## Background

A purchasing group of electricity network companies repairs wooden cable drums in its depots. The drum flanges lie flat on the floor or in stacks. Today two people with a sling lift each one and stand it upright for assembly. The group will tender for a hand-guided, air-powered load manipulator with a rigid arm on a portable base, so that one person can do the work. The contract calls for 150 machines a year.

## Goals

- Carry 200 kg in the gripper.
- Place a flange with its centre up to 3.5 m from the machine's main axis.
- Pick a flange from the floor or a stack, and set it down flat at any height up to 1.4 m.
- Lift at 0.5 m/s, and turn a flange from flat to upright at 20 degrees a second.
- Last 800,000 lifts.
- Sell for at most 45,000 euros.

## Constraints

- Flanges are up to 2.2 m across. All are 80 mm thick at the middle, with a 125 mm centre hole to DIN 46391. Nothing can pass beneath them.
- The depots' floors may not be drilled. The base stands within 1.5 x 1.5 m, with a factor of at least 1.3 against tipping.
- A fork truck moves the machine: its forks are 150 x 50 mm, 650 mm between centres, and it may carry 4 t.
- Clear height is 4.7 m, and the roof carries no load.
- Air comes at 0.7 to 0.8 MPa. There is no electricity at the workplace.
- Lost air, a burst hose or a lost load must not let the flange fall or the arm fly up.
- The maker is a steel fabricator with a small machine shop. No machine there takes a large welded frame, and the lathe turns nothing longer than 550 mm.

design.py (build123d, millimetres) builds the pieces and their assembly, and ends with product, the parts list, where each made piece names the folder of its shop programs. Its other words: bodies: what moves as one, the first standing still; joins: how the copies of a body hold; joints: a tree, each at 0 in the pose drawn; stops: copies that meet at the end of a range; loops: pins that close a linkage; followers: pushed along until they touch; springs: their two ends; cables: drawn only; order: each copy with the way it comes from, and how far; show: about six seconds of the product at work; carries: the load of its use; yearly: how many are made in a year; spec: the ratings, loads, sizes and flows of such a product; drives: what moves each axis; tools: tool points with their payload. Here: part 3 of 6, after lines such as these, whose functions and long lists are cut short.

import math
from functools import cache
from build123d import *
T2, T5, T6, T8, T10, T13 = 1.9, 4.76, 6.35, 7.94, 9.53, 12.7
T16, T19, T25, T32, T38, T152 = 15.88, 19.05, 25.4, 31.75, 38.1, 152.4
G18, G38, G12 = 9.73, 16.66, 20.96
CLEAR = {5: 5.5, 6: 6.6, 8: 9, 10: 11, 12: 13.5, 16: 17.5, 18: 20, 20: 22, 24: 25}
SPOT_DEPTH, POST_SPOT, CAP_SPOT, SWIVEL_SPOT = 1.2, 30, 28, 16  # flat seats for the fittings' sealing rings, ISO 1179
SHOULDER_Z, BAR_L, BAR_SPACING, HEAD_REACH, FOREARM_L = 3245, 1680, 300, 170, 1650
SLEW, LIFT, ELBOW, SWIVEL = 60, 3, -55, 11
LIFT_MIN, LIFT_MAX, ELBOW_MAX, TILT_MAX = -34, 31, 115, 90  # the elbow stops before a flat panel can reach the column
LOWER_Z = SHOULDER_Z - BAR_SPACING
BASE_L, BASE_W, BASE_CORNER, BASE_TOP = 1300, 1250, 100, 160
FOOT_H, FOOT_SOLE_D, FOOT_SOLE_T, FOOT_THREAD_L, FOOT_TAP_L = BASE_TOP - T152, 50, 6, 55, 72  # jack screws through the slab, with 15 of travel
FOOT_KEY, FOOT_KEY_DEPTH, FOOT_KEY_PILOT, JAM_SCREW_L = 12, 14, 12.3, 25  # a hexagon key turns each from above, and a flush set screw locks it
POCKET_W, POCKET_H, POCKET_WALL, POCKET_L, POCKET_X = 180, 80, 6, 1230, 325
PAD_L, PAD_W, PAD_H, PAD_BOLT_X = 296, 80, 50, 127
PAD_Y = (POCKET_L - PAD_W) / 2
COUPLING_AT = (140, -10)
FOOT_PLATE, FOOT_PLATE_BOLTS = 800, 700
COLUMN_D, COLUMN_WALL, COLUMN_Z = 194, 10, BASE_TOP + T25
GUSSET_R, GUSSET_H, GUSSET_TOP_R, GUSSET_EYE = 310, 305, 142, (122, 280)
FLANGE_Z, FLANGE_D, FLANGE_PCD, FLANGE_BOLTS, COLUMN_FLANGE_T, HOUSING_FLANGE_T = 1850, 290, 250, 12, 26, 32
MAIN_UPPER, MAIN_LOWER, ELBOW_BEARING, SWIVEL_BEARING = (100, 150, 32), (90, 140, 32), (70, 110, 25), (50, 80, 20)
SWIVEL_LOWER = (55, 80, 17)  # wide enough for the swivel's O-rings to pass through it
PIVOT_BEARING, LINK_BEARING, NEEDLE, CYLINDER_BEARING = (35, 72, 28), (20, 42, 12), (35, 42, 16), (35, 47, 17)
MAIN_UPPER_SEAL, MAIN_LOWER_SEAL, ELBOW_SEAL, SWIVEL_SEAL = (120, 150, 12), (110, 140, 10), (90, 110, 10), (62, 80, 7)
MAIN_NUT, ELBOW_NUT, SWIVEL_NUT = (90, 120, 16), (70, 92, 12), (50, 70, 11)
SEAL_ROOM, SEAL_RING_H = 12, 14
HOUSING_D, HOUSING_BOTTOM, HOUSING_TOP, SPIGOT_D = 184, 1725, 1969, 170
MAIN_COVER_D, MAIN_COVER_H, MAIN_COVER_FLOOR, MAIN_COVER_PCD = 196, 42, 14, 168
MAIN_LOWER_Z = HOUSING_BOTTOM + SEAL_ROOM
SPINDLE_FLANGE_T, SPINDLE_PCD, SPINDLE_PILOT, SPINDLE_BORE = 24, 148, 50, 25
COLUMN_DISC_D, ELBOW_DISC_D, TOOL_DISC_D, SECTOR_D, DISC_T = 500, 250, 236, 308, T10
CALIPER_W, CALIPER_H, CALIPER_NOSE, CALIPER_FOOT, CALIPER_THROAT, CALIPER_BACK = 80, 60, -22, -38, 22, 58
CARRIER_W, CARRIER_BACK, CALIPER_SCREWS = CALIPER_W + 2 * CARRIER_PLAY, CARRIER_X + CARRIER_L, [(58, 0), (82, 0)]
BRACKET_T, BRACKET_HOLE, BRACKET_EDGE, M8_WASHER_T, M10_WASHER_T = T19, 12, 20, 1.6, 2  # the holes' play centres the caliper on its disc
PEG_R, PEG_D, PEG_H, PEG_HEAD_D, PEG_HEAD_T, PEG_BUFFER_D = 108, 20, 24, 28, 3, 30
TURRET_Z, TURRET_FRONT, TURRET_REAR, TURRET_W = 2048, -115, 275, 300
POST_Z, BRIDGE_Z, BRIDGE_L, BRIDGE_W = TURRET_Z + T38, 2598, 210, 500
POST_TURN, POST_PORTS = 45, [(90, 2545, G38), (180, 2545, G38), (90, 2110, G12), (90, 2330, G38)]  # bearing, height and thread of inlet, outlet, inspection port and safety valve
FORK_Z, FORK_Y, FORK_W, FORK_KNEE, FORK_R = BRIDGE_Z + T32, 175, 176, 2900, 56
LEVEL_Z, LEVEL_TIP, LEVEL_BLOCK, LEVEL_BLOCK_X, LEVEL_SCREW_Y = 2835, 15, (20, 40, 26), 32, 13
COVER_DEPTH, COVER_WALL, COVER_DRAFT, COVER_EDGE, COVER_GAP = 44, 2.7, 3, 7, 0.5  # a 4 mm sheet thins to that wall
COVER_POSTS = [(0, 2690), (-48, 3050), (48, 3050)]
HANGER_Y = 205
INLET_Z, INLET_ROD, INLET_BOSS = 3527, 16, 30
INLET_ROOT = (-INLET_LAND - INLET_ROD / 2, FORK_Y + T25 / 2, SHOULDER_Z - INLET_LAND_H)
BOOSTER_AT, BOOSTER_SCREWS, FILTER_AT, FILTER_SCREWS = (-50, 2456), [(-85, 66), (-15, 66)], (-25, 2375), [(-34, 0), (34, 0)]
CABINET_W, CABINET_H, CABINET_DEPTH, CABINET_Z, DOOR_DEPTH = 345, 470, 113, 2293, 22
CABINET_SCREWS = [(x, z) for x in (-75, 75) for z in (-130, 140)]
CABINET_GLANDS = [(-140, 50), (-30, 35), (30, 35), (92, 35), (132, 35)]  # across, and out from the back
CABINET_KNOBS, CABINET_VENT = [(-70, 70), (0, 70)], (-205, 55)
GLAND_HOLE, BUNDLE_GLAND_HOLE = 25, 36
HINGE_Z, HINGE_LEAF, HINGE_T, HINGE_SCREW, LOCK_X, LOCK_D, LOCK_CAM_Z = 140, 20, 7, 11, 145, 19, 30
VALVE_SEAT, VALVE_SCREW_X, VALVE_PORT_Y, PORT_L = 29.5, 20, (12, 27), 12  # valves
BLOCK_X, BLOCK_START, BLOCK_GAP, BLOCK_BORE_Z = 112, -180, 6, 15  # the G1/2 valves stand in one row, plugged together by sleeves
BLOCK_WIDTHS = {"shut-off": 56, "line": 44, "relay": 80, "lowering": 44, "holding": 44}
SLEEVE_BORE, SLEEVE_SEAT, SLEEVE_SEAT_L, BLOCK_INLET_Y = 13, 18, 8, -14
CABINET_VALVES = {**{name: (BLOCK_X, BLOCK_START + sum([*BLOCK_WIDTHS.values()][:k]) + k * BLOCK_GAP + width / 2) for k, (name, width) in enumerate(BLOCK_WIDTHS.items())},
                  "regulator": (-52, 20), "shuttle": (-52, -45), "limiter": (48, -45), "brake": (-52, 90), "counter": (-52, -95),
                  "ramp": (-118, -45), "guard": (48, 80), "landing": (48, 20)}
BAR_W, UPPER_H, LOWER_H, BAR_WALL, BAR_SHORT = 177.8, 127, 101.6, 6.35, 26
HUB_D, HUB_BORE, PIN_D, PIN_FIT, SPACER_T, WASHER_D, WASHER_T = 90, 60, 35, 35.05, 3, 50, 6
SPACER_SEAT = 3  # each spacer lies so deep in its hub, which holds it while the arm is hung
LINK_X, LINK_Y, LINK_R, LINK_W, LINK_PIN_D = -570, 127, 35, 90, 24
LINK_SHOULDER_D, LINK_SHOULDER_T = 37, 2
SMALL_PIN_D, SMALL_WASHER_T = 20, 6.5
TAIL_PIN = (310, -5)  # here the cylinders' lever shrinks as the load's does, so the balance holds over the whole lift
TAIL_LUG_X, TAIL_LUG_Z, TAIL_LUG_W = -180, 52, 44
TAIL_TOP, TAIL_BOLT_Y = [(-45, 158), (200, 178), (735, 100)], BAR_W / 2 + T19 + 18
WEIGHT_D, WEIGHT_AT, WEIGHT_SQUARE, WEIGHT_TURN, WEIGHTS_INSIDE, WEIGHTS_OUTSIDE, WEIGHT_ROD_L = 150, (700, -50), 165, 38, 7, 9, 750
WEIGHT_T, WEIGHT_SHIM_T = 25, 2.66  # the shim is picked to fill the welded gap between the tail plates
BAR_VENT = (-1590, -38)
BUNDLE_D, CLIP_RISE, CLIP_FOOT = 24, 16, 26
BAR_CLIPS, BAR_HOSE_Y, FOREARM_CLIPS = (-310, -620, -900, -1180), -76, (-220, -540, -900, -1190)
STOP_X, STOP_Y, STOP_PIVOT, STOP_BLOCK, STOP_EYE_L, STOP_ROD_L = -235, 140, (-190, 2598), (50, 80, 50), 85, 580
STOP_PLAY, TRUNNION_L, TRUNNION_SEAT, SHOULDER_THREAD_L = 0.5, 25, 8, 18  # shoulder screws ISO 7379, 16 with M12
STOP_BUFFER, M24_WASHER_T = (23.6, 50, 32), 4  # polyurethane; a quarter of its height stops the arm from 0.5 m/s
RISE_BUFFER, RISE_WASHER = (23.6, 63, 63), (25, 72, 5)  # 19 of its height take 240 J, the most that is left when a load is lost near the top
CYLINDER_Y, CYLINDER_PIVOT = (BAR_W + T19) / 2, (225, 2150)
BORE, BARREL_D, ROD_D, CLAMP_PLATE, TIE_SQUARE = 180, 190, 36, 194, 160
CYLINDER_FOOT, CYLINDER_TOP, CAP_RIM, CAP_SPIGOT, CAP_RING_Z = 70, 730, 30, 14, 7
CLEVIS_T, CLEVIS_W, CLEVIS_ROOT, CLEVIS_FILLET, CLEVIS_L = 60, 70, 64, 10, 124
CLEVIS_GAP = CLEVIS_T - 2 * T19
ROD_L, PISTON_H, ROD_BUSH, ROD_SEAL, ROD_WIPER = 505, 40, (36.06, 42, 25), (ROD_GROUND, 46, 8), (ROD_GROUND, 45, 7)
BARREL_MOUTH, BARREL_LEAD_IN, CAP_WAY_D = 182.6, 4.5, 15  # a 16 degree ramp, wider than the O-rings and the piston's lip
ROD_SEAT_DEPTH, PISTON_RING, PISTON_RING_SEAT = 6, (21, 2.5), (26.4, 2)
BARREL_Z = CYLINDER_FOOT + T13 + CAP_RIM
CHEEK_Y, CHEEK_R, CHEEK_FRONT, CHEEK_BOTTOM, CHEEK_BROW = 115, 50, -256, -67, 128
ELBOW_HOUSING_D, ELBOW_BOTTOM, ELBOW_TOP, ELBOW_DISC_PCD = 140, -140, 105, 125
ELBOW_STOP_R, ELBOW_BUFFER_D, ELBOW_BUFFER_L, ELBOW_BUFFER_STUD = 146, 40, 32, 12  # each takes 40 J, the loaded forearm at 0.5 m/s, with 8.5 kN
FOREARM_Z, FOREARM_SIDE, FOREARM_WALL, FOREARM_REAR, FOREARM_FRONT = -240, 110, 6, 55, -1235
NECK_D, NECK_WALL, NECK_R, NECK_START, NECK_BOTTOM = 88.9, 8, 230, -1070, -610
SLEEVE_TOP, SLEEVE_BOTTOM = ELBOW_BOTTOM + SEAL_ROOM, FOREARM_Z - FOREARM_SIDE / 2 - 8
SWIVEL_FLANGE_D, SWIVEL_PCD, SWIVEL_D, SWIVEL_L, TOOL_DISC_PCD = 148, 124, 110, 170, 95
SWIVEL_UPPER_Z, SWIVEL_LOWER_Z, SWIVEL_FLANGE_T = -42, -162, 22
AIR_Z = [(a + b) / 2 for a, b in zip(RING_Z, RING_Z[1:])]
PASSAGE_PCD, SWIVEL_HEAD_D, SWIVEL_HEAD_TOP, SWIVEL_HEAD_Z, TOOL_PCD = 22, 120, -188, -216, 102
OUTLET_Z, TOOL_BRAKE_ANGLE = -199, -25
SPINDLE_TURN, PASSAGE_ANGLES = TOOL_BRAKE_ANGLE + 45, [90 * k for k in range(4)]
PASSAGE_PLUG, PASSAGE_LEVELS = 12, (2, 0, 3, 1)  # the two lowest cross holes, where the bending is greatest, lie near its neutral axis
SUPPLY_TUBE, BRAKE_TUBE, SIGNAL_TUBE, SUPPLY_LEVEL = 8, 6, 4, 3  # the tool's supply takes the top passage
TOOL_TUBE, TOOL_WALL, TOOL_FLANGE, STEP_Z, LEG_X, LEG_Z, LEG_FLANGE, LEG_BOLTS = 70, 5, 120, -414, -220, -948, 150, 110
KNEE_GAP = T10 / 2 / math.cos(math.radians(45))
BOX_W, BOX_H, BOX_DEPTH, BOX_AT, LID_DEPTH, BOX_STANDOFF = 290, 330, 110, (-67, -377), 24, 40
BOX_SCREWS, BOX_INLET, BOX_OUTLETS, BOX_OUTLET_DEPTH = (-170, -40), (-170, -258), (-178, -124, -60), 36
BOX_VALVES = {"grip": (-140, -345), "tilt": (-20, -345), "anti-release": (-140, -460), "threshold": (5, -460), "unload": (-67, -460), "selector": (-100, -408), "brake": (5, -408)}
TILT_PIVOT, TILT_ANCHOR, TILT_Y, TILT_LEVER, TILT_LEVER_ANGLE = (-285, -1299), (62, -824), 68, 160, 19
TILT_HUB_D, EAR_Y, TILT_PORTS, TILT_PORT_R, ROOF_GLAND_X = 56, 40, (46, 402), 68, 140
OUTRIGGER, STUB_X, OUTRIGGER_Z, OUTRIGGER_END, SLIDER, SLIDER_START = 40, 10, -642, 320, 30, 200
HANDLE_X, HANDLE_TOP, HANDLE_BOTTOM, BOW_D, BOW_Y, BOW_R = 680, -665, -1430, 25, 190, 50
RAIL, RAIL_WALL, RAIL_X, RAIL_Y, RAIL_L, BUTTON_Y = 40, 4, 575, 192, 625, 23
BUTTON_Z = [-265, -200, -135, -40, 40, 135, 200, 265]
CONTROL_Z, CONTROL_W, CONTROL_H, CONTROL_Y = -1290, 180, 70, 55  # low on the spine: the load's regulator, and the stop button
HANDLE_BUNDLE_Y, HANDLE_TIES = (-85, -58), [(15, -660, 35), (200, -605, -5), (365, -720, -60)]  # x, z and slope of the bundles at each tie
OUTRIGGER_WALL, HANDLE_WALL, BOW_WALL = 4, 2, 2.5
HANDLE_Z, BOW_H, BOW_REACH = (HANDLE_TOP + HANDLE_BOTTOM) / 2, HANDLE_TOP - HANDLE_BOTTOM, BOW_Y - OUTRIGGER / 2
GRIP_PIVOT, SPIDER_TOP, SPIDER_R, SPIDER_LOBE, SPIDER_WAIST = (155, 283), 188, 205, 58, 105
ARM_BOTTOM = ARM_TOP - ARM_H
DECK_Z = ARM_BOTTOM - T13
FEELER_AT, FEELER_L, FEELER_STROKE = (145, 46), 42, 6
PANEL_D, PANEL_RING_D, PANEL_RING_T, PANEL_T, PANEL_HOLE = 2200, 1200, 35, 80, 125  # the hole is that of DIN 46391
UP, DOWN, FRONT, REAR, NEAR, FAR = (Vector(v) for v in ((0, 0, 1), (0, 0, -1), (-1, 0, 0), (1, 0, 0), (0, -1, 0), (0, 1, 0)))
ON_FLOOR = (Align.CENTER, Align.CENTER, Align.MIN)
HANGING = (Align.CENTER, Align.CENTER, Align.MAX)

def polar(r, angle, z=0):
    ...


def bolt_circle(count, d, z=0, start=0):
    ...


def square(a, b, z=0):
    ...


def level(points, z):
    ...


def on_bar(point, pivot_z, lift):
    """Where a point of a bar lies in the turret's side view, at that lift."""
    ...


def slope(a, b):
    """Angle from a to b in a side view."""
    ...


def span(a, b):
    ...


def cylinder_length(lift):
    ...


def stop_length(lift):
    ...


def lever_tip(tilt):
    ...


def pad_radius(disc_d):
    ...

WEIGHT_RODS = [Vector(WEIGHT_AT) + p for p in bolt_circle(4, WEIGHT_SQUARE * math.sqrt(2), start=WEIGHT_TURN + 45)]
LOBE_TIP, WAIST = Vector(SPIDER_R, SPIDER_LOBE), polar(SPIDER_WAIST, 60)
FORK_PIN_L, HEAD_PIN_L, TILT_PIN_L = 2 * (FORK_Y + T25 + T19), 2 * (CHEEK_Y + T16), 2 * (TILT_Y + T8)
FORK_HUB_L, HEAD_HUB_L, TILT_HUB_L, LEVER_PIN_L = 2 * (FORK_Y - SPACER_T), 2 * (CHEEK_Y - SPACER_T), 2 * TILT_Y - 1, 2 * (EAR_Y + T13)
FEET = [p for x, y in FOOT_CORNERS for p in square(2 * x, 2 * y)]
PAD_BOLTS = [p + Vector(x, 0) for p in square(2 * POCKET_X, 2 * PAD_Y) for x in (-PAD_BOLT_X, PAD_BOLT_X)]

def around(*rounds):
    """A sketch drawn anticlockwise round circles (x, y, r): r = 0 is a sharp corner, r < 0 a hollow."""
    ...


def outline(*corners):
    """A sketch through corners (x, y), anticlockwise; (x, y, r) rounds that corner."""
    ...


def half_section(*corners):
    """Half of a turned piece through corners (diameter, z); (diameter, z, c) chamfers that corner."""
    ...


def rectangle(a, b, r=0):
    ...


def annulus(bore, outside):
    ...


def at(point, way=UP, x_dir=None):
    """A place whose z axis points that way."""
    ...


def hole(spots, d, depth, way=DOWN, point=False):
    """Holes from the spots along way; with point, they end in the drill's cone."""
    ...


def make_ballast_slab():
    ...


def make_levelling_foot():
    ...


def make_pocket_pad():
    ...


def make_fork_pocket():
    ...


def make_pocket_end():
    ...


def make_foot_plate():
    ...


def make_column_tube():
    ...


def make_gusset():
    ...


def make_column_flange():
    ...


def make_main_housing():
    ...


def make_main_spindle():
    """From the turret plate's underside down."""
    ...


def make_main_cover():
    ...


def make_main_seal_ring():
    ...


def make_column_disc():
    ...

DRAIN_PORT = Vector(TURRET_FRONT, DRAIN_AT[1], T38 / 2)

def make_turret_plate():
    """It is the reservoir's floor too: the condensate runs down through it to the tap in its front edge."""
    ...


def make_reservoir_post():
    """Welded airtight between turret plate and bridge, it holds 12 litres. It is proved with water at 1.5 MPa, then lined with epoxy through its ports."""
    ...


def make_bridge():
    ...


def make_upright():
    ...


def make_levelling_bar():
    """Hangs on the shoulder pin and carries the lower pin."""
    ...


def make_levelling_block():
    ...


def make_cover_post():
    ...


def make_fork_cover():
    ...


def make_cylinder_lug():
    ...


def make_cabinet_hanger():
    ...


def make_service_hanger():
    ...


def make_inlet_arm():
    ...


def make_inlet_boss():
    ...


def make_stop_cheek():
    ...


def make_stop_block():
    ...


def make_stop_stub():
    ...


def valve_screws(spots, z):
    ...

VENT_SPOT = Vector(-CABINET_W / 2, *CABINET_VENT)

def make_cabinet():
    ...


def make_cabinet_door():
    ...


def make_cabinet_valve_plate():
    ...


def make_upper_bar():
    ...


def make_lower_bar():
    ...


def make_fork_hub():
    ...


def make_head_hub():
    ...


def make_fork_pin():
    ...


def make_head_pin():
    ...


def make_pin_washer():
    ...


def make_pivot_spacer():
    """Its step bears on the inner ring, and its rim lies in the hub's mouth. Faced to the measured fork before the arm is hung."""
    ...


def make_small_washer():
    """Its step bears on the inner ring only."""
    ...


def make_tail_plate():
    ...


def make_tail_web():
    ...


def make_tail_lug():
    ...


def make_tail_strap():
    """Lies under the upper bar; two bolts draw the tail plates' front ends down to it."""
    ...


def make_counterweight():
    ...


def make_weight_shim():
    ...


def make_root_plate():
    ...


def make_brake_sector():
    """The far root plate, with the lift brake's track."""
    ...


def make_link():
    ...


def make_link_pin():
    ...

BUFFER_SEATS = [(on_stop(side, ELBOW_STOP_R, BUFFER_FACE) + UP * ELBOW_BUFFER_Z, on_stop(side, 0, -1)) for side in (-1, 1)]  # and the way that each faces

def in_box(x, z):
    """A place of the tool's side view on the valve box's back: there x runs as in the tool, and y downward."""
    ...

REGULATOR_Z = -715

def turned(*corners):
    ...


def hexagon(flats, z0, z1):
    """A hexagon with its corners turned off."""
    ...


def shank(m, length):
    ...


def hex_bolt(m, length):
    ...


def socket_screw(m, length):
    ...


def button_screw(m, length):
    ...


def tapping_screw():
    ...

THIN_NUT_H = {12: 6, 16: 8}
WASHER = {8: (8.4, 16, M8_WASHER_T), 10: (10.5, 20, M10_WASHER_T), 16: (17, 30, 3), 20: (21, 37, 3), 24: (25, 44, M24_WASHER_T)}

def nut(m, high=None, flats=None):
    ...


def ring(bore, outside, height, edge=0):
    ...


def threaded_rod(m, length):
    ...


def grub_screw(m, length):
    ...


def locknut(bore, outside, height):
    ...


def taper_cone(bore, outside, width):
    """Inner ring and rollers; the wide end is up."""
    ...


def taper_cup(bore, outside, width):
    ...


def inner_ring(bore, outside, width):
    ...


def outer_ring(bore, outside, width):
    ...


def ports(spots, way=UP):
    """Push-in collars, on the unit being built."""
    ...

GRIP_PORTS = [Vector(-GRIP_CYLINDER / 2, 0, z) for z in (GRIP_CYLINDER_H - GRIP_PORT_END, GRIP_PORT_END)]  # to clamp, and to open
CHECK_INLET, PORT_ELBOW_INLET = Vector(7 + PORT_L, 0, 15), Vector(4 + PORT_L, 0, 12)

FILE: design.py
def port_elbow():
    with BuildPart() as part:
        add(hexagon(14, 0, 5))
        revolve(half_section((0, -7), (G18, -7, 0.6), (G18, 0), (13, 0), (13, 19, 1), (0, 19)), Axis.Z)
        ports([PORT_ELBOW_INLET - REAR * PORT_L], REAR)
    return part.part


FEELER_PORT = Vector(10 + PORT_L, 0, -14)


def feeler_valve():
    """Hangs from its stud; the plunger comes out below."""
    with BuildPart() as part:
        add(hexagon(24, -8, 0))
        revolve(half_section((12.1, -FEELER_L), (23, -FEELER_L, 1), (23, 0), (12, 0), (12, 11, 1), (0, 11), (0, -20), (12.1, -20)), Axis.Z)
        ports([FEELER_PORT - REAR * PORT_L], REAR)
    return part.part


def feeler_plunger():
    return turned((0, 0), (20, 0, 2), (20, 6), (12, 6), (12, DECK_Z - 22), (0, DECK_Z - 22))


def tilt_rod():
    """From its eye along -z."""
    with BuildPart() as part:
        Cylinder(16, span(TILT_ANCHOR, lever_tip(0)) - 72, align=HANGING)
        Cylinder(19, 2 * EAR_Y - 1, rotation=(90, 0, 0))
        hole([(0, -EAR_Y, 0)], SMALL_PIN_D, 2 * EAR_Y, FAR)
    return part.part


COLLARS = [p for y in VALVE_PORT_Y for p in square(2 * VALVE_SCREW_X, 2 * y, VALVE_SEAT)]


@cache
def valve(width, bonnet=0, knob=0):
    """A block valve with two mounting holes, its push-in collars, and its spring bonnet and knob if it has them. No one maker's body"""
    with BuildPart() as part:
        extrude(rectangle(56, width, 3), VALVE_SEAT, UP)
        if bonnet:
            Cylinder(14, VALVE_SEAT + bonnet, align=ON_FLOOR)
        if knob:
            Cylinder(9, VALVE_SEAT + bonnet + knob, align=ON_FLOOR)
        hole(valve_screws([(0, 0)], VALVE_SEAT), CLEAR[5], VALVE_SEAT)
        ports([p for p in COLLARS if abs(p.Y) + 5 < width / 2])
    return part.part


BLOCK_INLET = Vector(-28, BLOCK_INLET_Y, BLOCK_BORE_Z)


def block_end(name, way):
    """The middle of a port in either end of a G1/2 valve."""
    return way * BLOCK_WIDTHS[name] / 2 + UP * BLOCK_BORE_Z


def block_valve(name, bonnet=0, knob=0):
    """One of the row of G1/2 valves, with a seat for a sleeve toward each neighbour. The first has the row's inlet and the stem of its knob, the last its outlet."""
    first, *_, last = BLOCK_WIDTHS
    with BuildPart() as part:
        add(valve(BLOCK_WIDTHS[name], bonnet, knob))
        hole([block_end(name, NEAR)], *((8, 14) if name == first else (SLEEVE_SEAT, SLEEVE_SEAT_L)), FAR)
        hole([block_end(name, FAR)], *((G12, 15) if name == last else (SLEEVE_SEAT, SLEEVE_SEAT_L)), NEAR)
        if name == first:
            hole([BLOCK_INLET], G38, 14, REAR)
    return part.part


def shut_off_knob():
    """Its stem screws into the valve at z = 0, and reaches through the cabinet's floor; a padlock holds it shut."""
    floor = CABINET_H / 2 + BLOCK_START
    with BuildPart() as part:
        revolve(half_section((0, -10), (8, -10, 0.6), (8, 0), (12, 0), (12, floor + 3), (34, floor + 3, 1), (34, floor + 23, 3), (0, floor + 23)), Axis.Z)
        hole([(-17, 0, floor + 14)], 7, 34, REAR)
    return part.part


Y_FITTING_L, Y_FITTING_SPAN = 46, 22


def y_fitting():
    """For two 14 mm hoses; its body swivels on its thread."""
    with BuildPart() as part:
        add(hexagon(24, 0, 10))
        revolve(half_section((0, -12), (G12, -12, 0.6), (G12, 0), (21, 0), (21, 16), (0, 16)), Axis.Z)
        with BuildSketch(Plane.XY.offset(16)):
            SlotCenterToCenter(Y_FITTING_SPAN, 21)
        extrude(amount=Y_FITTING_L - 16)
    return part.part


def load_regulator():
    """With its gauge above the knob."""
    with BuildPart() as part:
        add(valve(56, 30, 22))
        with Locations((0, 46, T5)):
            Cylinder(20, VALVE_SEAT - T5, align=ON_FLOOR)
    return part.part


def cabinet_vent():
    """Lets out the valves' exhaust; its thread points to -z."""
    with BuildPart() as part:
        add(hexagon(17, 0, 6))
        revolve(half_section((0, -11), (12, -11, 0.6), (12, 0), (15, 0), (15, 9, 1), (0, 9)), Axis.Z)
    return part.part

def button_valve():
    """Its body lies under z = 0, and its threaded neck stands above."""
    with BuildPart() as part:
        extrude(rectangle(56, 30, 3), 44, DOWN)
        Cylinder(8, 14, align=ON_FLOOR)
    return part.part


def push_button():
    return turned((16, 0), (26, 0, 1), (26, 17), (22, 17), (22, 24, 2), (0, 24), (0, 15), (16, 15))


def mushroom_button():
    return turned((16, 0), (26, 0, 1), (26, 24), (40, 24, 1), (40, 36, 4), (0, 36), (0, 15), (16, 15))


def fitting(thread, flats, length, bore):
    """A straight push-in fitting; its thread points to -z."""
    with BuildPart() as part:
        add(hexagon(flats, 0, 0.4 * length))
        revolve(half_section((0, -0.7 * thread), (thread, -0.7 * thread, 0.6), (thread, 0), (flats - 1, 0), (flats - 1, length, 1), (0, length)), Axis.Z)
        hole([(0, 0, length)], bore, length + thread)
    return part.part


ELBOW_RISE, ELBOW_REACH = 22, 32


def elbow_fitting():
    """Its outlet points along +x."""
    with BuildPart() as part:
        add(hexagon(22, 0, 8))
        revolve(half_section((0, -11), (G38, -11, 0.6), (G38, 0), (21, 0), (21, ELBOW_RISE + 11, 2), (0, ELBOW_RISE + 11)), Axis.Z)
        with Locations(at((0, 0, ELBOW_RISE), REAR)):
            Cylinder(10, ELBOW_REACH, align=ON_FLOOR)
        hole([(0, 0, -11)], 10, ELBOW_RISE + 17, UP)
        hole([(ELBOW_REACH, 0, ELBOW_RISE)], 9, ELBOW_REACH, FRONT)
    return part.part


DUMP_RISE, DUMP_REACH, BURST_VALVE_L, SILENCER_L = 27, 30, 56, 44  # dump valves and silencers
DUMP_PILOT, SILENCER_TAP = Vector(30, 17, 52), Vector(9 + PORT_L, 0, 26)


def dump_valve():
    """Screws into the rod cap, and swivels on its thread. Its inlet points along +x, its silenced exhaust the other way, and its pilot diaphragm lies on top."""
    with BuildPart() as part:
        add(hexagon(24, 0, 10))
        revolve(half_section((0, -13), (G12, -13, 0.6), (G12, 0), (23, 0), (23, 10), (32, 10, 1), (32, 46), (50, 46, 1), (50, 58, 2), (0, 58)), Axis.Z)
        for way, reach in ((REAR, DUMP_REACH), (FRONT, 56)):
            with Locations(at((0, 0, DUMP_RISE), way)):
                Cylinder(12, reach, align=ON_FLOOR)
        with Locations(at(DUMP_PILOT, FRONT)):
            Cylinder(5, DUMP_PILOT.X, align=ON_FLOOR)
        hole([(0, 0, -13)], CAP_WAY_D, DUMP_RISE + 21, UP)
        for d, depth in ((G38, 15), (9, DUMP_REACH)):
            hole([(DUMP_REACH, 0, DUMP_RISE)], d, depth, FRONT)
    return part.part


def cap_silencer():
    """The pressure ahead of its nozzle, a measure of the piston's speed, is tapped by a collar."""
    with BuildPart() as part:
        add(fitting(G12, 24, SILENCER_L, 9.5))
        ports([SILENCER_TAP - REAR * PORT_L], REAR)
    return part.part


def port_plug():
    with BuildPart() as part:
        add(hexagon(24, 0, 10))
        add(shank(G12, 12))
    return part.part


def elbow_buffer():
    return turned((0, -ELBOW_BUFFER_STUD), (8, -ELBOW_BUFFER_STUD, 0.6), (8, 0), (ELBOW_BUFFER_D, 0), (ELBOW_BUFFER_D, ELBOW_BUFFER_L, 2), (0, ELBOW_BUFFER_L))


def air_coupling():
    with BuildPart() as part:
        add(hexagon(30, 0, 34))
        revolve(half_section((0, -18), (12, -18, 1), (12, 0), (27, 0), (27, 72, 2), (19, 72), (19, 90), (0, 90)), Axis.Z)
        with Locations(at((0, 0, 20), REAR)):
            Cylinder(7, 30, align=ON_FLOOR)
    return part.part


def inlet_stem():
    with BuildPart() as part:
        add(hexagon(24, 0, 18))
        revolve(half_section((10, -12), (G38, -12, 0.6), (G38, 0), (20, 0), (20, 60), (10, 60)), Axis.Z)
        hole([(0, 0, 60)], 10, 72)
    return part.part


INLET_PORT = (62, 0, 68)


def inlet_head():
    with BuildPart() as part:
        revolve(half_section((20.1, 18.1), (40, 18.1, 2), (40, 86, 3), (0, 86), (0, 74), (20.1, 74)), Axis.Z)
        with Locations(at((15, 0, INLET_PORT[2]), REAR)):
            Cylinder(10, INLET_PORT[0] - 15, align=ON_FLOOR)
        hole([INLET_PORT], 9, INLET_PORT[0], FRONT)
    return part.part


def booster():
    """On its foot, which lies on z = 0; its two barrels run along x."""
    with BuildPart() as part:
        with Locations((0, 0, 58)):
            Box(100, 96, 100)
            Cylinder(44, 400, rotation=(0, 90, 0))
            with Locations((-205, 0, 0), (205, 0, 0)):
                Cylinder(49, 16, rotation=(0, 90, 0))
            for p in bolt_circle(4, 92, start=45):
                with Locations((0, p.X, p.Y)):
                    Cylinder(3.5, 432, rotation=(0, 90, 0))
        with Locations((-25, 15, 108), (25, 15, 108)):
            Cylinder(20, 24, align=ON_FLOOR)  # gauges
        extrude(outline((-100, -40), (10, -40), (10, 80, 8), (-100, 80, 8)), 8, UP)
        hole(level(BOOSTER_SCREWS, 8), CLEAR[8], 8)
    return part.part


def air_filter():
    with BuildPart() as part:
        extrude(rectangle(88, 26, 4), 8, UP)
        Box(48, 44, 64, align=ON_FLOOR)
        with Locations(at((0, -22, 38), NEAR)):
            Cylinder(19, 52, align=ON_FLOOR)  # bowl
        hole(level(FILTER_SCREWS, 8), CLEAR[8], 8)
    return part.part


@cache
def grommet(d, t=T2):
    """Its groove takes the sheet from z = 0 to t."""
    return turned((d - 8, -2.5), (d + 3, -2.5, 1), (d + 3, 0), (d, 0), (d, t), (d + 6, t), (d + 6, t + 2.5, 1), (d - 8, t + 2.5))


def hose_clip():
    """Holds the bundle along x, over a face at z = 0."""
    with BuildPart() as part:
        extrude(Plane.YZ * Pos(0, CLIP_RISE) * annulus(BUNDLE_D + 1, BUNDLE_D + 4), 7.5, both=True)
        extrude(outline((-7.5, -3), (7.5, -3), (7.5, CLIP_FOOT + 8, 4), (-7.5, CLIP_FOOT + 8, 4)), 3, UP)
        hole([(0, CLIP_FOOT, 3)], CLEAR[6], 3)
    return part.part


def hinge_leaf(side):
    """The hinge's axis is y, and its leaves lie under z = 0: the frame's (side -1) with the pin, the door's (side 1) with the socket."""
    with BuildPart() as part:
        with Locations((side * HINGE_LEAF / 2, 0, 0)):
            Box(HINGE_LEAF, 36, HINGE_T, align=HANGING)
        hole([(0, -18, 0)], 10.6, 36, FAR)
        with Locations(at((0, side * 0.05, 0), FAR * side)):
            Cylinder(5, 17.95, align=ON_FLOOR)
        with Locations((side * 4, side * 9.5, 0)):
            Box(5, 17, 4, align=HANGING)
        if side < 0:
            with Locations(at((0, -1, 0), FAR)):
                Cylinder(2, 15, align=ON_FLOOR)
        else:
            hole([(0, 0, 0)], 4.1, 15, FAR)
        hole([(side * HINGE_SCREW, 0, 0)], 8.6, 3.3)
        hole([(side * HINGE_SCREW, 0, 0)], 4.5, HINGE_T)
    return part.part


def lock_housing():
    """On the door's outer face at z = 0, reaching inward along +z."""
    return turned((10.1, -4), (26, -4, 1.5), (26, 0), (LOCK_D, 0), (LOCK_D, LOCK_CAM_Z - 0.1), (10.1, LOCK_CAM_Z - 0.1))


def lock_barrel():
    with BuildPart() as part:
        revolve(half_section((0, -9), (16, -9, 1), (16, -4.1), (10, -4.1), (10, LOCK_CAM_Z), (5, LOCK_CAM_Z), (5, LOCK_CAM_Z - 10), (0, LOCK_CAM_Z - 10)), Axis.Z)
        with Locations((0, 0, -9)):
            Box(5, 26, 14, align=HANGING)  # wing
    return part.part


def lock_cam():
    with BuildPart() as part:
        extrude(around((0, 0, 9), (23, 0, 8)), 3, UP)
        hole([(0, 0, 3)], CLEAR[5], 3)
    return part.part


def tube_plug():
    """Its shank is ribbed, and grips the tube's bore"""
    bore = OUTRIGGER - 2 * HANDLE_WALL + 0.08
    with BuildPart() as part:
        extrude(rectangle(OUTRIGGER, OUTRIGGER, 2 * HANDLE_WALL), 4, UP)
        chamfer(part.edges().group_by(Axis.Z)[-1], 1.5)
        extrude(rectangle(bore, bore, HANDLE_WALL + 0.1), 14, DOWN)
    return part.part


def support_pad():
    return turned((0, 0), (65, 0, 2), (65, 14, 4), (28, 18), (16, 18), (16, 76, 1), (0, 76))


def safety_chain():
    """Its ring lies level about the origin, and its links hang from the ring's -y side."""
    with BuildPart() as part:
        Torus(23, 3)
        link = sweep(Plane((8, 0, 0), z_dir=FAR) * Face(Wire.make_circle(2.5)), rectangle(16, 36, 7.9).wire(), mode=Mode.PRIVATE)
        for k in range(8):
            add(Pos(0, -23, -14 - 33 * k) * Rot(0, 0, 90 * (k + 1)) * Rot(90, 0, 0) * link)
    return part.part


def drum_flange():
    return turned((PANEL_HOLE, 0), (PANEL_RING_D, 0), (PANEL_RING_D, -PANEL_RING_T), (PANEL_D, -PANEL_RING_T), (PANEL_D, -PANEL_T), (PANEL_HOLE, -PANEL_T))



def side_view(point, y=0):
    point = Vector(point)
    return Pos(point.X, y, point.Y)


def aimed(a, b, y=0):
    """At a of a side view, with z toward b."""
    return side_view(a, y) * Rot(0, 90 - slope(a, b), 0)


def flat(y=0):
    """A plate stood up in the side view, reaching from y toward the near side."""
    return Pos(0, y, 0) * Rot(90, 0, 0)


def sides(frame, inner, t):
    """A plate on the near and on the far side."""
    return [frame * flat(-inner), frame * flat(inner + t)]


def outward(frame, y, x=0, z=0):
    """A place on the near and on the far side, each with z pointing out and y up."""
    return [frame * Pos(x, -y, z) * Rot(90, 0, 0), frame * Pos(x, y, z) * Rot(0, 0, 180) * Rot(90, 0, 0)]


def copies(piece, places):
    return [place * piece for place in places]


def at_each(frame, spots, way=UP):
    return [frame * at(spot, way) for spot in spots]


def lifted(places, z):
    return [place * Pos(0, 0, z) for place in places]


FLIP = Rot(180, 0, 0)
GROUND = Location()
TURRET = Rot(0, 0, SLEW)
SHOULDER, LOWER_PIN = TURRET * Pos(0, 0, SHOULDER_Z), TURRET * Pos(0, 0, LOWER_Z)
UPPER, LOWER = SHOULDER * Rot(0, LIFT, 0), LOWER_PIN * Rot(0, LIFT, 0)
LINK_TOP = TURRET * side_view(on_bar((LINK_X, 0), SHOULDER_Z, LIFT))
LINK_BOTTOM = LINK_TOP * Pos(0, 0, -BAR_SPACING)
HEAD = TURRET * side_view(on_bar((-BAR_L, 0), LOWER_Z, LIFT))
HEAD_TOP, ELBOW_AXIS = HEAD * Pos(0, 0, BAR_SPACING), HEAD * Pos(-HEAD_REACH, 0, 0)
FOREARM = ELBOW_AXIS * Rot(0, 0, ELBOW)
WRIST = FOREARM * Pos(-FOREARM_L, 0, NECK_BOTTOM - T13)
TOOL = WRIST * Rot(0, 0, SWIVEL)
TILT_AXIS = TOOL * side_view(TILT_PIVOT)
GRIPPER = TILT_AXIS * side_view(-Vector(GRIP_PIVOT))
ARMS = [GRIPPER * Rot(0, 0, turn) for turn in (0, 120, 240)]
SKIRTS = [arm * Pos(WAIST) * Rot(0, 0, slope(WAIST, LOBE_TIP)) for arm in ARMS]
ANCHOR = TOOL * aimed(TILT_ANCHOR, lever_tip(0))
LEVER = ANCHOR * Pos(0, 0, span(TILT_ANCHOR, lever_tip(0)))
BARRELS = [TURRET * aimed(CYLINDER_PIVOT, on_bar(TAIL_PIN, SHOULDER_Z, LIFT), y) for y in (-CYLINDER_Y, CYLINDER_Y)]
CLEVISES = lifted(BARRELS, cylinder_length(LIFT))
PORTED = [barrel * Rot(0, 0, turn) for barrel, turn in zip(BARRELS, (-90, 90))]  # the ports face outward, clear of the counterweights
BOTTOM_CAPS, ROD_CAPS = lifted(PORTED, BARREL_Z - CAP_RIM), [place * FLIP for place in lifted(PORTED, CYLINDER_TOP - T13)]
ROD_GLANDS = lifted(PORTED, CYLINDER_TOP - T13)
PISTONS = lifted(CLEVISES, ROD_SEAT_DEPTH - CLEVIS_L - ROD_L - PISTON_H)
STOP = TURRET * aimed(STOP_PIVOT, on_bar((STOP_X, 0), LOWER_Z, LIFT), STOP_Y)
STOP_TOP = STOP * Pos(0, 0, stop_length(LIFT))
CABINET = TURRET * Pos(0, 0, CABINET_Z) * flat(-HANGER_Y - T10)
DOOR = CABINET * Pos(0, 0, CABINET_DEPTH + DOOR_DEPTH) * FLIP
LOCK = DOOR * Pos(LOCK_X, 0, 0)
HINGES = [CABINET * at((-CABINET_W / 2 - HINGE_T, y, CABINET_DEPTH), FRONT, UP) for y in (-HINGE_Z, HINGE_Z)]
SERVICE = TURRET * Pos(0, HANGER_Y + T10, 0) * Rot(0, 0, 180) * Rot(90, 0, 0)  # its x runs forward
BOOSTER, FILTER = SERVICE * Pos(-BOOSTER_AT[0], BOOSTER_AT[1]), SERVICE * Pos(-FILTER_AT[0], FILTER_AT[1])
INLET = TURRET * Pos(0, 0, INLET_Z + INLET_BOSS / 2)
INLET_HEAD = INLET * Rot(0, 0, -55)
POST = TURRET * Rot(0, 0, POST_TURN)
POST_FITTINGS = [POST * at(polar(COLUMN_D / 2 - SPOT_DEPTH, angle, z), polar(1, angle), UP) for angle, z, _ in POST_PORTS]
DRAIN_TAP = TURRET * at(DRAIN_PORT + (SPOT_DEPTH, 0, TURRET_Z), FRONT)
CAP_PORT = at((BARREL_D / 2 - SPOT_DEPTH, 0, CAP_RIM / 2), REAR, UP)
DUMP_VALVES, SILENCERS = ([cap * CAP_PORT for cap in caps] for caps in (ROD_CAPS, BOTTOM_CAPS))
BURST_VALVES = [dump * at((DUMP_REACH, 0, DUMP_RISE), REAR) for dump in DUMP_VALVES]
TILT_CHECKS = [ANCHOR * at((-TILT_PORT_R, 0, z), FRONT, DOWN) for z in TILT_PORTS]
FEELER = GRIPPER * Pos(*FEELER_AT, DECK_Z)
SWIVEL_SPINDLE = TOOL * Rot(0, 0, SPINDLE_TURN)
TIE_PLACES = [TOOL * at((x, sum(HANDLE_BUNDLE_Y) / 2, z), REAR.rotate(Axis.Y, -rise), FAR) for x, z, rise in HANDLE_TIES]
KNEE = TOOL * Pos(-KNEE_GAP, 0, STEP_Z) * Rot(0, 45, 0)
BOX = TOOL * side_view(BOX_AT, TOOL_TUBE / 2 + BOX_STANDOFF) * Rot(-90, 0, 0)
RAILS = [TOOL * Pos(RAIL_X, -RAIL_Y, HANDLE_Z), TOOL * Pos(RAIL_X, RAIL_Y, HANDLE_Z) * FLIP]
BUTTONS = [rail * at((0, BUTTON_Y, z), REAR, UP) for rail in RAILS for z in BUTTON_Z]
KNOBS = at_each(CABINET, [(x, T2 - CABINET_H / 2, z) for x, z in CABINET_KNOBS], NEAR)
FLOW_VALVE = TOOL * at((STUB_X + OUTRIGGER / 2, 0, REGULATOR_Z), REAR, UP)
CONTROLS = TOOL * at((HANDLE_X + OUTRIGGER / 2, 0, CONTROL_Z), REAR, FAR)
LOAD_REGULATOR, STOP_VALVE = CONTROLS * Pos(-CONTROL_Y, 0, T5), CONTROLS * Pos(CONTROL_Y, 0, 0)
GRIP_BODY = GRIPPER * Pos(0, 0, ARM_BOTTOM)
GRIP_CHECK, GRIP_ELBOW = (GRIP_BODY * at(p, FRONT, UP) for p in GRIP_PORTS)
CABINET_VALVE_PLACES = {name: CABINET * Pos(*spot, T2 + T6) for name, spot in CABINET_VALVES.items()}
BLOCK_ENDS = [CABINET_VALVE_PLACES[name] * at(block_end(name, FAR), FAR, REAR) for name in BLOCK_WIDTHS]
BLOCK_FITTING, VENT = CABINET_VALVE_PLACES["shut-off"] * at(BLOCK_INLET, FRONT, FAR), CABINET * at(VENT_SPOT, FRONT)
BOX_VALVE_PLACES = {name: BOX * Pos(*in_box(*spot), T2 + T6) for name, spot in BOX_VALVES.items()}
VALVES = [*CABINET_VALVE_PLACES.values(), *BOX_VALVE_PLACES.values(), FLOW_VALVE, LOAD_REGULATOR]
CALIPERS = [TURRET * Pos(pad_radius(COLUMN_DISC_D), 0, HOUSING_TOP + DISC_T / 2),
            LOWER_PIN * at((0, (BAR_W + DISC_T) / 2, -pad_radius(SECTOR_D)), FAR, DOWN),
            FOREARM * Pos(pad_radius(ELBOW_DISC_D), 0, ELBOW_BOTTOM - DISC_T / 2),
            TOOL * Rot(0, 0, TOOL_BRAKE_ANGLE) * Pos(pad_radius(TOOL_DISC_D), 0, -SWIVEL_L - DISC_T / 2)]
CALIPER_SIDES = [NEAR, NEAR, NEAR, FAR]
BRAKES = [("column", "turret"), ("lift", "turret"), ("elbow", "forearm"), ("tool", "tool")]  # and the link that carries each
BRAKE_CYLINDERS = [caliper * Pos(0, 0, -CALIPER_H / 2) * FLIP for caliper in CALIPERS]
CALIPER_SEATS = [caliper * at(Vector(x, 0, z) + way * (CARRIER_W / 2 + BRACKET_T), way) for caliper, way in zip(CALIPERS, CALIPER_SIDES) for x, z in CALIPER_SCREWS]
PILOTS = [arm * Rot(0, 0, 60) for arm in ARMS]
CLIPS = [*[UPPER * at((x, BAR_HOSE_Y, -UPPER_H / 2), DOWN, FRONT) for x in BAR_CLIPS], *[FOREARM * at((x, 0, FOREARM_Z - FOREARM_SIDE / 2), DOWN, FRONT) for x in FOREARM_CLIPS]]
GUSSETS = [Rot(0, 0, 45 + 90 * k) * Pos(0, 0, COLUMN_Z) for k in range(4)]
PEG = ELBOW_AXIS * Pos(-PEG_R, 0, ELBOW_BOTTOM)
STOP_LUG = ELBOW_AXIS * Pos(0, 0, CHEEK_BOTTOM - T38)
ELBOW_BUFFERS = [STOP_LUG * at(seat, way, UP) for seat, way in BUFFER_SEATS]

PIVOTS = [(SHOULDER, FORK_HUB_L), (LOWER_PIN, FORK_HUB_L), (HEAD_TOP, HEAD_HUB_L), (HEAD, HEAD_HUB_L)]
PIVOT_SEATS = [place for pivot, length in PIVOTS for place in outward(pivot, length / 2 - SPACER_SEAT - PIVOT_BEARING[2])]
LINK_SEATS = [place for pivot in (LINK_TOP, LINK_BOTTOM) for place in outward(pivot, LINK_Y)]
PIN_ENDS = [*[place for pivot, length in ((SHOULDER, FORK_PIN_L), (LOWER_PIN, FORK_PIN_L), (HEAD_TOP, HEAD_PIN_L), (HEAD, HEAD_PIN_L),
                                           *[(eye, CLEVIS_T) for eye in BARRELS + CLEVISES], (TILT_AXIS, TILT_PIN_L)) for place in outward(pivot, length / 2)],
            outward(STOP_TOP, T38 / 2 + STOP_PLAY)[1]]
SMALL_PIN_ENDS = [*lifted(LINK_SEATS, LINK_BEARING[2]), *outward(ANCHOR, TILT_PIN_L / 2), *outward(LEVER, LEVER_PIN_L / 2)]
MAIN_SEATS = [Pos(0, 0, HOUSING_TOP - MAIN_UPPER[2]), Pos(0, 0, MAIN_LOWER_Z + MAIN_LOWER[2]) * FLIP]
ELBOW_SEATS = [ELBOW_AXIS * Pos(0, 0, ELBOW_TOP - SEAL_ROOM - ELBOW_BEARING[2]), ELBOW_AXIS * Pos(0, 0, SLEEVE_TOP + ELBOW_BEARING[2]) * FLIP]
SWIVEL_SEATS = [WRIST * Pos(0, 0, SWIVEL_UPPER_Z), WRIST * Pos(0, 0, SWIVEL_LOWER_Z + SWIVEL_LOWER[2]) * FLIP]
WEIGHTS_HALF = BAR_W / 2 + T19 + WEIGHTS_OUTSIDE * WEIGHT_T
WEIGHT_LAYERS = [*[BAR_W / 2 - k * WEIGHT_T for k in range(WEIGHTS_INSIDE)], *[-BAR_W / 2 - T19 - k * WEIGHT_T for k in range(WEIGHTS_OUTSIDE)],
                 *[BAR_W / 2 + T19 + (k + 1) * WEIGHT_T for k in range(WEIGHTS_OUTSIDE)]]
WEIGHT_ENDS = [[outward(UPPER, WEIGHTS_HALF, p.X, p.Y)[side] for p in WEIGHT_RODS] for side in (0, 1)]
STOP_FACES = (STOP_BLOCK[2] / 2 - stop_length(LIFT_MIN), -STOP_BLOCK[2] / 2 - stop_length(LIFT_MAX))
STOP_BUFFERS = [STOP_TOP * Pos(0, 0, STOP_FACES[0]), STOP_TOP * Pos(0, 0, STOP_FACES[1]) * FLIP]
STOP_NUTS = [STOP_BUFFERS[0] * Pos(0, 0, STOP_BUFFER[2] + M24_WASHER_T), STOP_BUFFERS[1] * Pos(0, 0, RISE_BUFFER[2] + RISE_WASHER[2])]
SWIVEL_PORTS = [*at_each(WRIST, [(0, SPOT_DEPTH - SWIVEL_D / 2, z) for z in AIR_Z], NEAR),
                *[SWIVEL_SPINDLE * at(polar(SWIVEL_HEAD_D / 2 - SPOT_DEPTH, angle, OUTLET_Z), polar(1, angle), UP) for angle in PASSAGE_ANGLES]]
PORT_TUBES = [SUPPLY_TUBE if k == SUPPLY_LEVEL else SIGNAL_TUBE for k in (*range(len(AIR_Z)), *PASSAGE_LEVELS)]
SUPPLY_PORTS, SIGNAL_PORTS = ([place for place, d in zip(SWIVEL_PORTS, PORT_TUBES) if d == size] for size in (SUPPLY_TUBE, SIGNAL_TUBE))
CABINET_GLAND_PLACES = at_each(CABINET, [(x, CABINET_H / 2 - T2, z) for x, z in CABINET_GLANDS], FAR)
BOX_GLAND_PLACES = [BOX * at((*in_box(*BOX_INLET), T2), DOWN), *at_each(BOX, [(x - BOX_AT[0], BOX_H / 2 - T2, BOX_OUTLET_DEPTH) for x in BOX_OUTLETS], FAR)]

if __name__ == "__main__":
    assembly = Compound(children=[
        # ---- Base and column
        Pos(0, 0, FOOT_H) * make_ballast_slab(),  # Ballast slab-1
        *copies(make_levelling_foot(), at_each(GROUND, FEET)),  # Levelling foot
        *copies(grub_screw(24, JAM_SCREW_L), lifted(at_each(GROUND, FEET), BASE_TOP)),  # Foot jam screw
        *copies(make_pocket_pad(), at_each(GROUND, square(2 * POCKET_X, 2 * PAD_Y, BASE_TOP))),  # Pocket pad
        *copies(make_fork_pocket(), [Pos(x, 0, BASE_TOP + PAD_H + POCKET_H / 2) * flat() for x in (-POCKET_X, POCKET_X)]),  # Fork pocket
        *copies(make_pocket_end(), [Pos(x, 0, BASE_TOP + PAD_H + POCKET_H / 2) * flat(POCKET_L / 2 + T8) for x in (-POCKET_X, POCKET_X)]),  # Pocket end
        *copies(ring(*WASHER[16]), lifted(at_each(GROUND, PAD_BOLTS), BASE_TOP + PAD_H)),  # Pad washer
        *copies(hex_bolt(16, 80), lifted(at_each(GROUND, PAD_BOLTS), BASE_TOP + PAD_H + 3)),  # Pad bolt
        Pos(0, 0, BASE_TOP) * make_foot_plate(),  # Foot plate-1
        *copies(ring(*WASHER[20]), at_each(GROUND, square(FOOT_PLATE_BOLTS, FOOT_PLATE_BOLTS, COLUMN_Z))),  # Foot washer
        *copies(hex_bolt(20, 60), at_each(GROUND, square(FOOT_PLATE_BOLTS, FOOT_PLATE_BOLTS, COLUMN_Z + 3))),  # Foot bolt
        Pos(0, 0, COLUMN_Z) * make_column_tube(),  # Column tube-1
        *copies(make_gusset(), [place * flat(T13 / 2) for place in GUSSETS]),  # Gusset
        Pos(0, 0, FLANGE_Z - COLUMN_FLANGE_T) * make_column_flange(),  # Column flange-1
        GUSSETS[2] * Pos(GUSSET_EYE[0] + 23, 0, GUSSET_EYE[1]) * Rot(0, 0, 180) * safety_chain(),  # Safety chain-1
        Pos(*COUPLING_AT, COLUMN_Z) * air_coupling(),  # Air coupling-1
        # ---- Column swivel
        Pos(0, 0, FLANGE_Z) * make_main_housing(),  # Main housing-1
        *copies(hex_bolt(18, 80), at_each(GROUND, bolt_circle(FLANGE_BOLTS, FLANGE_PCD, FLANGE_Z - COLUMN_FLANGE_T, 15), DOWN)),  # Flange bolt
        *copies(nut(18), at_each(GROUND, bolt_circle(FLANGE_BOLTS, FLANGE_PCD, FLANGE_Z + HOUSING_FLANGE_T, 15))),  # Flange nut
        MAIN_SEATS[0] * taper_cup(*MAIN_UPPER),  # Main upper cup-1
        MAIN_SEATS[0] * taper_cone(*MAIN_UPPER),  # Main upper cone-1
        MAIN_SEATS[1] * taper_cup(*MAIN_LOWER),  # Main lower cup-1
        MAIN_SEATS[1] * taper_cone(*MAIN_LOWER),  # Main lower cone-1
        Pos(0, 0, HOUSING_BOTTOM) * ring(*MAIN_LOWER_SEAL),  # Main lower seal-1
        Pos(0, 0, HOUSING_TOP) * make_column_disc(),  # Column disc-1
        Pos(0, 0, HOUSING_TOP + DISC_T) * make_main_cover(),  # Main cover-1
        Pos(0, 0, HOUSING_TOP + DISC_T) * ring(*MAIN_UPPER_SEAL),  # Main upper seal-1
        *copies(socket_screw(8, 40), at_each(GROUND, bolt_circle(6, MAIN_COVER_PCD, HOUSING_TOP + DISC_T + MAIN_COVER_FLOOR))),  # Main cover screw
        TURRET * Pos(0, 0, TURRET_Z) * make_main_spindle(),  # Main spindle-1
        *copies(socket_screw(16, 45), at_each(TURRET, bolt_circle(12, SPINDLE_PCD, TURRET_Z - SPINDLE_FLANGE_T), DOWN)),  # Spindle screw
        Pos(0, 0, MAIN_LOWER_Z - SEAL_RING_H) * make_main_seal_ring(),  # Main seal ring-1
        Pos(0, 0, MAIN_LOWER_Z - SEAL_RING_H) * FLIP * locknut(*MAIN_NUT),  # Main locknut-1
        # ---- Turret
        TURRET * Pos(0, 0, TURRET_Z) * make_turret_plate(),  # Turret plate-1

        POST * Pos(0, 0, POST_Z) * make_reservoir_post(),  # Reservoir post-1
        TURRET * Pos(0, 0, BRIDGE_Z) * make_bridge(),  # Bridge-1
        *copies(make_upright(), sides(SHOULDER, FORK_Y, T25)),  # Upright
        *copies(make_levelling_block(), [place * Pos(x, 0, 0) for place in outward(TURRET, FORK_Y + T25, z=LEVEL_Z) for x in (-LEVEL_BLOCK_X, LEVEL_BLOCK_X)]),  # Levelling block
        *copies(make_cover_post(), [place * Pos(x, z, 0) for place in outward(TURRET, FORK_Y + T25) for x, z in COVER_POSTS]),  # Cover post
        *copies(make_levelling_bar(), sides(SHOULDER, FORK_Y + T25, T19)),  # Levelling bar
        *copies(hex_bolt(12, 40), [place * at(way * (LEVEL_TIP + 40) + UP * LEVEL_SCREW_Y, way, FAR) for place in outward(TURRET, FORK_Y + T25, z=LEVEL_Z) for way in (FRONT, REAR)]),  # Levelling screw
        *copies(nut(12, THIN_NUT_H[12]), [place * at(way * (LEVEL_BLOCK_X + LEVEL_BLOCK[0] / 2) + UP * LEVEL_SCREW_Y, way, FAR) for place in outward(TURRET, FORK_Y + T25, z=LEVEL_Z) for way in (FRONT, REAR)]),  # Levelling locknut
        *copies(make_fork_cover(), outward(SHOULDER, FORK_Y + T25 + COVER_GAP)),  # Fork cover
        *copies(button_screw(6, 12), [place * Pos(x, z, COVER_GAP + COVER_DEPTH) for place in outward(TURRET, FORK_Y + T25) for x, z in COVER_POSTS]),  # Fork cover screw
        *copies(make_cylinder_lug(), [place for y in (-CYLINDER_Y, CYLINDER_Y) for place in sides(TURRET * side_view(CYLINDER_PIVOT, y), CLEVIS_GAP / 2, T19)]),  # Cylinder lug
        *copies(make_stop_cheek(), sides(TURRET * side_view(STOP_PIVOT, STOP_Y), STOP_BLOCK[1] / 2 + STOP_PLAY, T16)),  # Stop cheek
        CABINET * Pos(0, 0, -T10) * make_cabinet_hanger(),  # Cabinet hanger-1
        SERVICE * Pos(0, BRIDGE_Z, -T10) * make_service_hanger(),  # Service hanger-1
        TURRET * Pos(INLET_ROOT) * Rot(0, 0, slope(INLET_ROOT[:2], (0, 0))) * make_inlet_arm(),  # Inlet arm-1
        TURRET * Pos(0, 0, INLET_Z) * make_inlet_boss(),  # Inlet boss-1
        # ---- Air supply
        INLET * inlet_stem(),  # Inlet swivel stem-1
        INLET_HEAD * inlet_head(),  # Inlet swivel head-1
        INLET * at((0, 0, -INLET_BOSS), DOWN, FAR) * elbow_fitting(),  # Elbow fitting-1
        *copies(dump_valve(), DUMP_VALVES),  # Dump valve
        *copies(fitting(G38, 22, BURST_VALVE_L, 9), BURST_VALVES),  # Hose-burst valve
        POST_FITTINGS[0] * fitting(G38, 24, 50, 10),  # Non-return valve-1
        POST_FITTINGS[1] * fitting(G38, 22, 28, 10),  # Reservoir outlet-1
        POST_FITTINGS[2] * port_plug(),  # Inspection plug-1
        DRAIN_TAP * fitting(G38, 22, 40, 6),  # Drain tap-1
        POST_FITTINGS[3] * fitting(G38, 22, 45, 8),  # Safety valve-1
        *copies(cap_silencer(), SILENCERS),  # Silencer
        BOOSTER * booster(),  # Booster-1
        FILTER * air_filter(),  # Air filter-1
        *copies(socket_screw(8, 16), [*at_each(BOOSTER, level(BOOSTER_SCREWS, 8)), *at_each(FILTER, level(FILTER_SCREWS, 8))]),  # Service screw
        # ---- Cabinet
        CABINET * make_cabinet(),  # Cabinet-1
        CABINET * Pos(0, 0, T2) * make_cabinet_valve_plate(),  # Cabinet valve plate-1
        *copies(ring(*WASHER[8]), at_each(CABINET, level(CABINET_SCREWS, T2 + T6))),  # Cabinet washer
        *copies(socket_screw(8, 20), at_each(CABINET, level(CABINET_SCREWS, T2 + T6 + M8_WASHER_T))),  # Cabinet screw
        CABINET_VALVE_PLACES["shut-off"] * block_valve("shut-off"),  # Shut-off valve-1
        CABINET_VALVE_PLACES["line"] * block_valve("line", 24, 14),  # Line regulator-1
        CABINET_VALVE_PLACES["relay"] * block_valve("relay", 36),  # Piloted relay-1
        CABINET_VALVE_PLACES["lowering"] * block_valve("lowering", 30),  # Lowering valve-1
        CABINET_VALVE_PLACES["holding"] * block_valve("holding", 16),  # Holding valve-1
        *copies(ring(SLEEVE_BORE, SLEEVE_SEAT - 0.1, 2 * SLEEVE_SEAT_L + BLOCK_GAP, 0.8), lifted(BLOCK_ENDS[:-1], -SLEEVE_SEAT_L)),  # Valve sleeve
        BLOCK_FITTING * fitting(G38, 22, 28, 10),  # Block inlet-1
        BLOCK_ENDS[-1] * y_fitting(),  # Block outlet-1
        CABINET_VALVE_PLACES["shut-off"] * at(block_end("shut-off", NEAR), NEAR) * shut_off_knob(),  # Shut-off knob-1
        CABINET_VALVE_PLACES["regulator"] * valve(56, 30, 22),  # Precision regulator-1
        CABINET_VALVE_PLACES["shuttle"] * valve(36),  # Shuttle valve-1
        CABINET_VALVE_PLACES["limiter"] * valve(44, 24),  # Pressure limiter-1
        CABINET_VALVE_PLACES["brake"] * valve(70),  # Brake valve-1
        CABINET_VALVE_PLACES["counter"] * valve(36, 10),  # Cycle counter-1
        CABINET_VALVE_PLACES["ramp"] * valve(36, 10, 12),  # Ramp valve-1
        CABINET_VALVE_PLACES["guard"] * valve(36, 20),  # Supply guard valve-1
        CABINET_VALVE_PLACES["landing"] * valve(44, 16, 12),  # Landing sensor-1
        VENT * cabinet_vent(),  # Cabinet vent-1
        VENT * Pos(0, 0, -T2) * FLIP * nut(12, THIN_NUT_H[12]),  # Vent nut-1
        DOOR * make_cabinet_door(),  # Cabinet door-1
        *copies(hinge_leaf(-1), HINGES),  # Hinge frame leaf
        *copies(hinge_leaf(1), HINGES),  # Hinge door leaf
        *copies(tapping_screw(), [hinge * Pos(x, 0, -3.3) for x in (-HINGE_SCREW, HINGE_SCREW) for hinge in HINGES]),  # Hinge screw
        LOCK * lock_housing(),  # Lock housing-1
        LOCK * lock_barrel(),  # Lock barrel-1
        LOCK * Pos(0, 0, T2) * nut(LOCK_D, 4, 23),  # Lock nut-1
        LOCK * Pos(0, 0, LOCK_CAM_Z) * lock_cam(),  # Lock cam-1
        LOCK * Pos(0, 0, LOCK_CAM_Z + 3) * button_screw(5, 10),  # Lock cam screw-1
        *copies(grommet(GLAND_HOLE), [*CABINET_GLAND_PLACES[1:], BOX_GLAND_PLACES[0]]),  # Hose grommet
        *copies(grommet(BUNDLE_GLAND_HOLE), [CABINET_GLAND_PLACES[0], *BOX_GLAND_PLACES[1:]]),  # Bundle grommet
        # ---- Parallelogram
        UPPER * make_upper_bar(),  # Upper bar-1
        UPPER * side_view(BAR_VENT) * flat(-BAR_W / 2) * hex_bolt(10, 16),  # Vent screw-1
        LOWER * make_lower_bar(),  # Lower bar-1
        *copies(make_fork_hub(), [bar * flat() for bar in (UPPER, LOWER)]),  # Fork hub
        *copies(make_head_hub(), [bar * Pos(-BAR_L, 0, 0) * flat() for bar in (UPPER, LOWER)]),  # Head hub
        *copies(make_link_pin(), [bar * Pos(LINK_X, 0, 0) * flat() for bar in (UPPER, LOWER)]),  # Link pin
        *copies(make_tail_plate(), sides(UPPER, BAR_W / 2, T19)),  # Tail plate
        *copies(make_tail_web(), [UPPER * aimed(a, b) * Pos(14, 0, 128) * Rot(0, 90, 0) for a, b in zip(TAIL_TOP, TAIL_TOP[1:])]),  # Tail web
        *copies(make_tail_lug(), [place * Pos(0, TAIL_LUG_Z - T13 / 2, 0) * at((0, 0, 0), FAR, FRONT) for place in outward(UPPER, BAR_W / 2 + T19, TAIL_LUG_X)]),  # Tail lug
        UPPER * Pos(TAIL_LUG_X, 0, -UPPER_H / 2 - T19) * make_tail_strap(),  # Tail strap-1
        *copies(hex_bolt(12, 160), at_each(UPPER, [(TAIL_LUG_X, y, TAIL_LUG_Z + T13 / 2) for y in (-TAIL_BOLT_Y, TAIL_BOLT_Y)])),  # Tail bolt
        *copies(nut(12), at_each(UPPER, [(TAIL_LUG_X, y, -UPPER_H / 2 - T19) for y in (-TAIL_BOLT_Y, TAIL_BOLT_Y)], DOWN)),  # Tail nut
        LOWER * flat(-BAR_W / 2) * make_root_plate(),  # Root plate-1
        LOWER * flat(BAR_W / 2 + T10) * make_brake_sector(),  # Brake sector-1
        LOWER * at((STOP_X, BAR_W / 2 + T10, 0), FAR) * make_stop_stub(),  # Stop stub-1
        *copies(outer_ring(*PIVOT_BEARING), PIVOT_SEATS),  # Pivot outer ring
        *copies(inner_ring(*PIVOT_BEARING), PIVOT_SEATS),  # Pivot inner ring
        *copies(make_pivot_spacer(), lifted(PIVOT_SEATS, PIVOT_BEARING[2])),  # Pivot spacer
        *copies(make_fork_pin(), [pivot * flat() for pivot in (SHOULDER, LOWER_PIN)]),  # Fork pin
        *copies(make_head_pin(), [pivot * flat() for pivot in (HEAD_TOP, HEAD)]),  # Head pin
        *copies(make_pin_washer(), PIN_ENDS),  # Pin washer
        *copies(hex_bolt(16, 30), lifted(PIN_ENDS, WASHER_T)),  # Pin bolt, thread lock
        *copies(make_link(), outward(LINK_TOP, LINK_Y - LINK_SHOULDER_T)),  # Link
        *copies(outer_ring(*LINK_BEARING), LINK_SEATS),  # Link outer ring
        *copies(inner_ring(*LINK_BEARING), LINK_SEATS),  # Link inner ring
        *copies(make_small_washer(), SMALL_PIN_ENDS),  # Small washer
        *copies(hex_bolt(10, 25), lifted(SMALL_PIN_ENDS, SMALL_WASHER_T)),  # Small pin bolt, thread lock
        *copies(make_counterweight(), [UPPER * side_view(p) * flat(y) for y in WEIGHT_LAYERS for p in WEIGHT_RODS]),  # Counterweight
        *copies(make_weight_shim(), [UPPER * side_view(p) * flat(BAR_W / 2 - WEIGHTS_INSIDE * WEIGHT_T) for p in WEIGHT_RODS]),  # Weight shim
        *copies(threaded_rod(20, WEIGHT_ROD_L), [UPPER * side_view(p) * flat(-WEIGHT_ROD_L / 2) for p in WEIGHT_RODS]),  # Counterweight rod
        *copies(nut(20), WEIGHT_ENDS[0] + WEIGHT_ENDS[1]),  # Counterweight nut
        *copies(hose_clip(), CLIPS),  # Hose clip
        *copies(button_screw(6, 10), [clip * Pos(0, CLIP_FOOT, 3) for clip in CLIPS]),  # Clip screw
        # ---- Lift stop
        STOP * make_stop_block(),  # Stop block-1
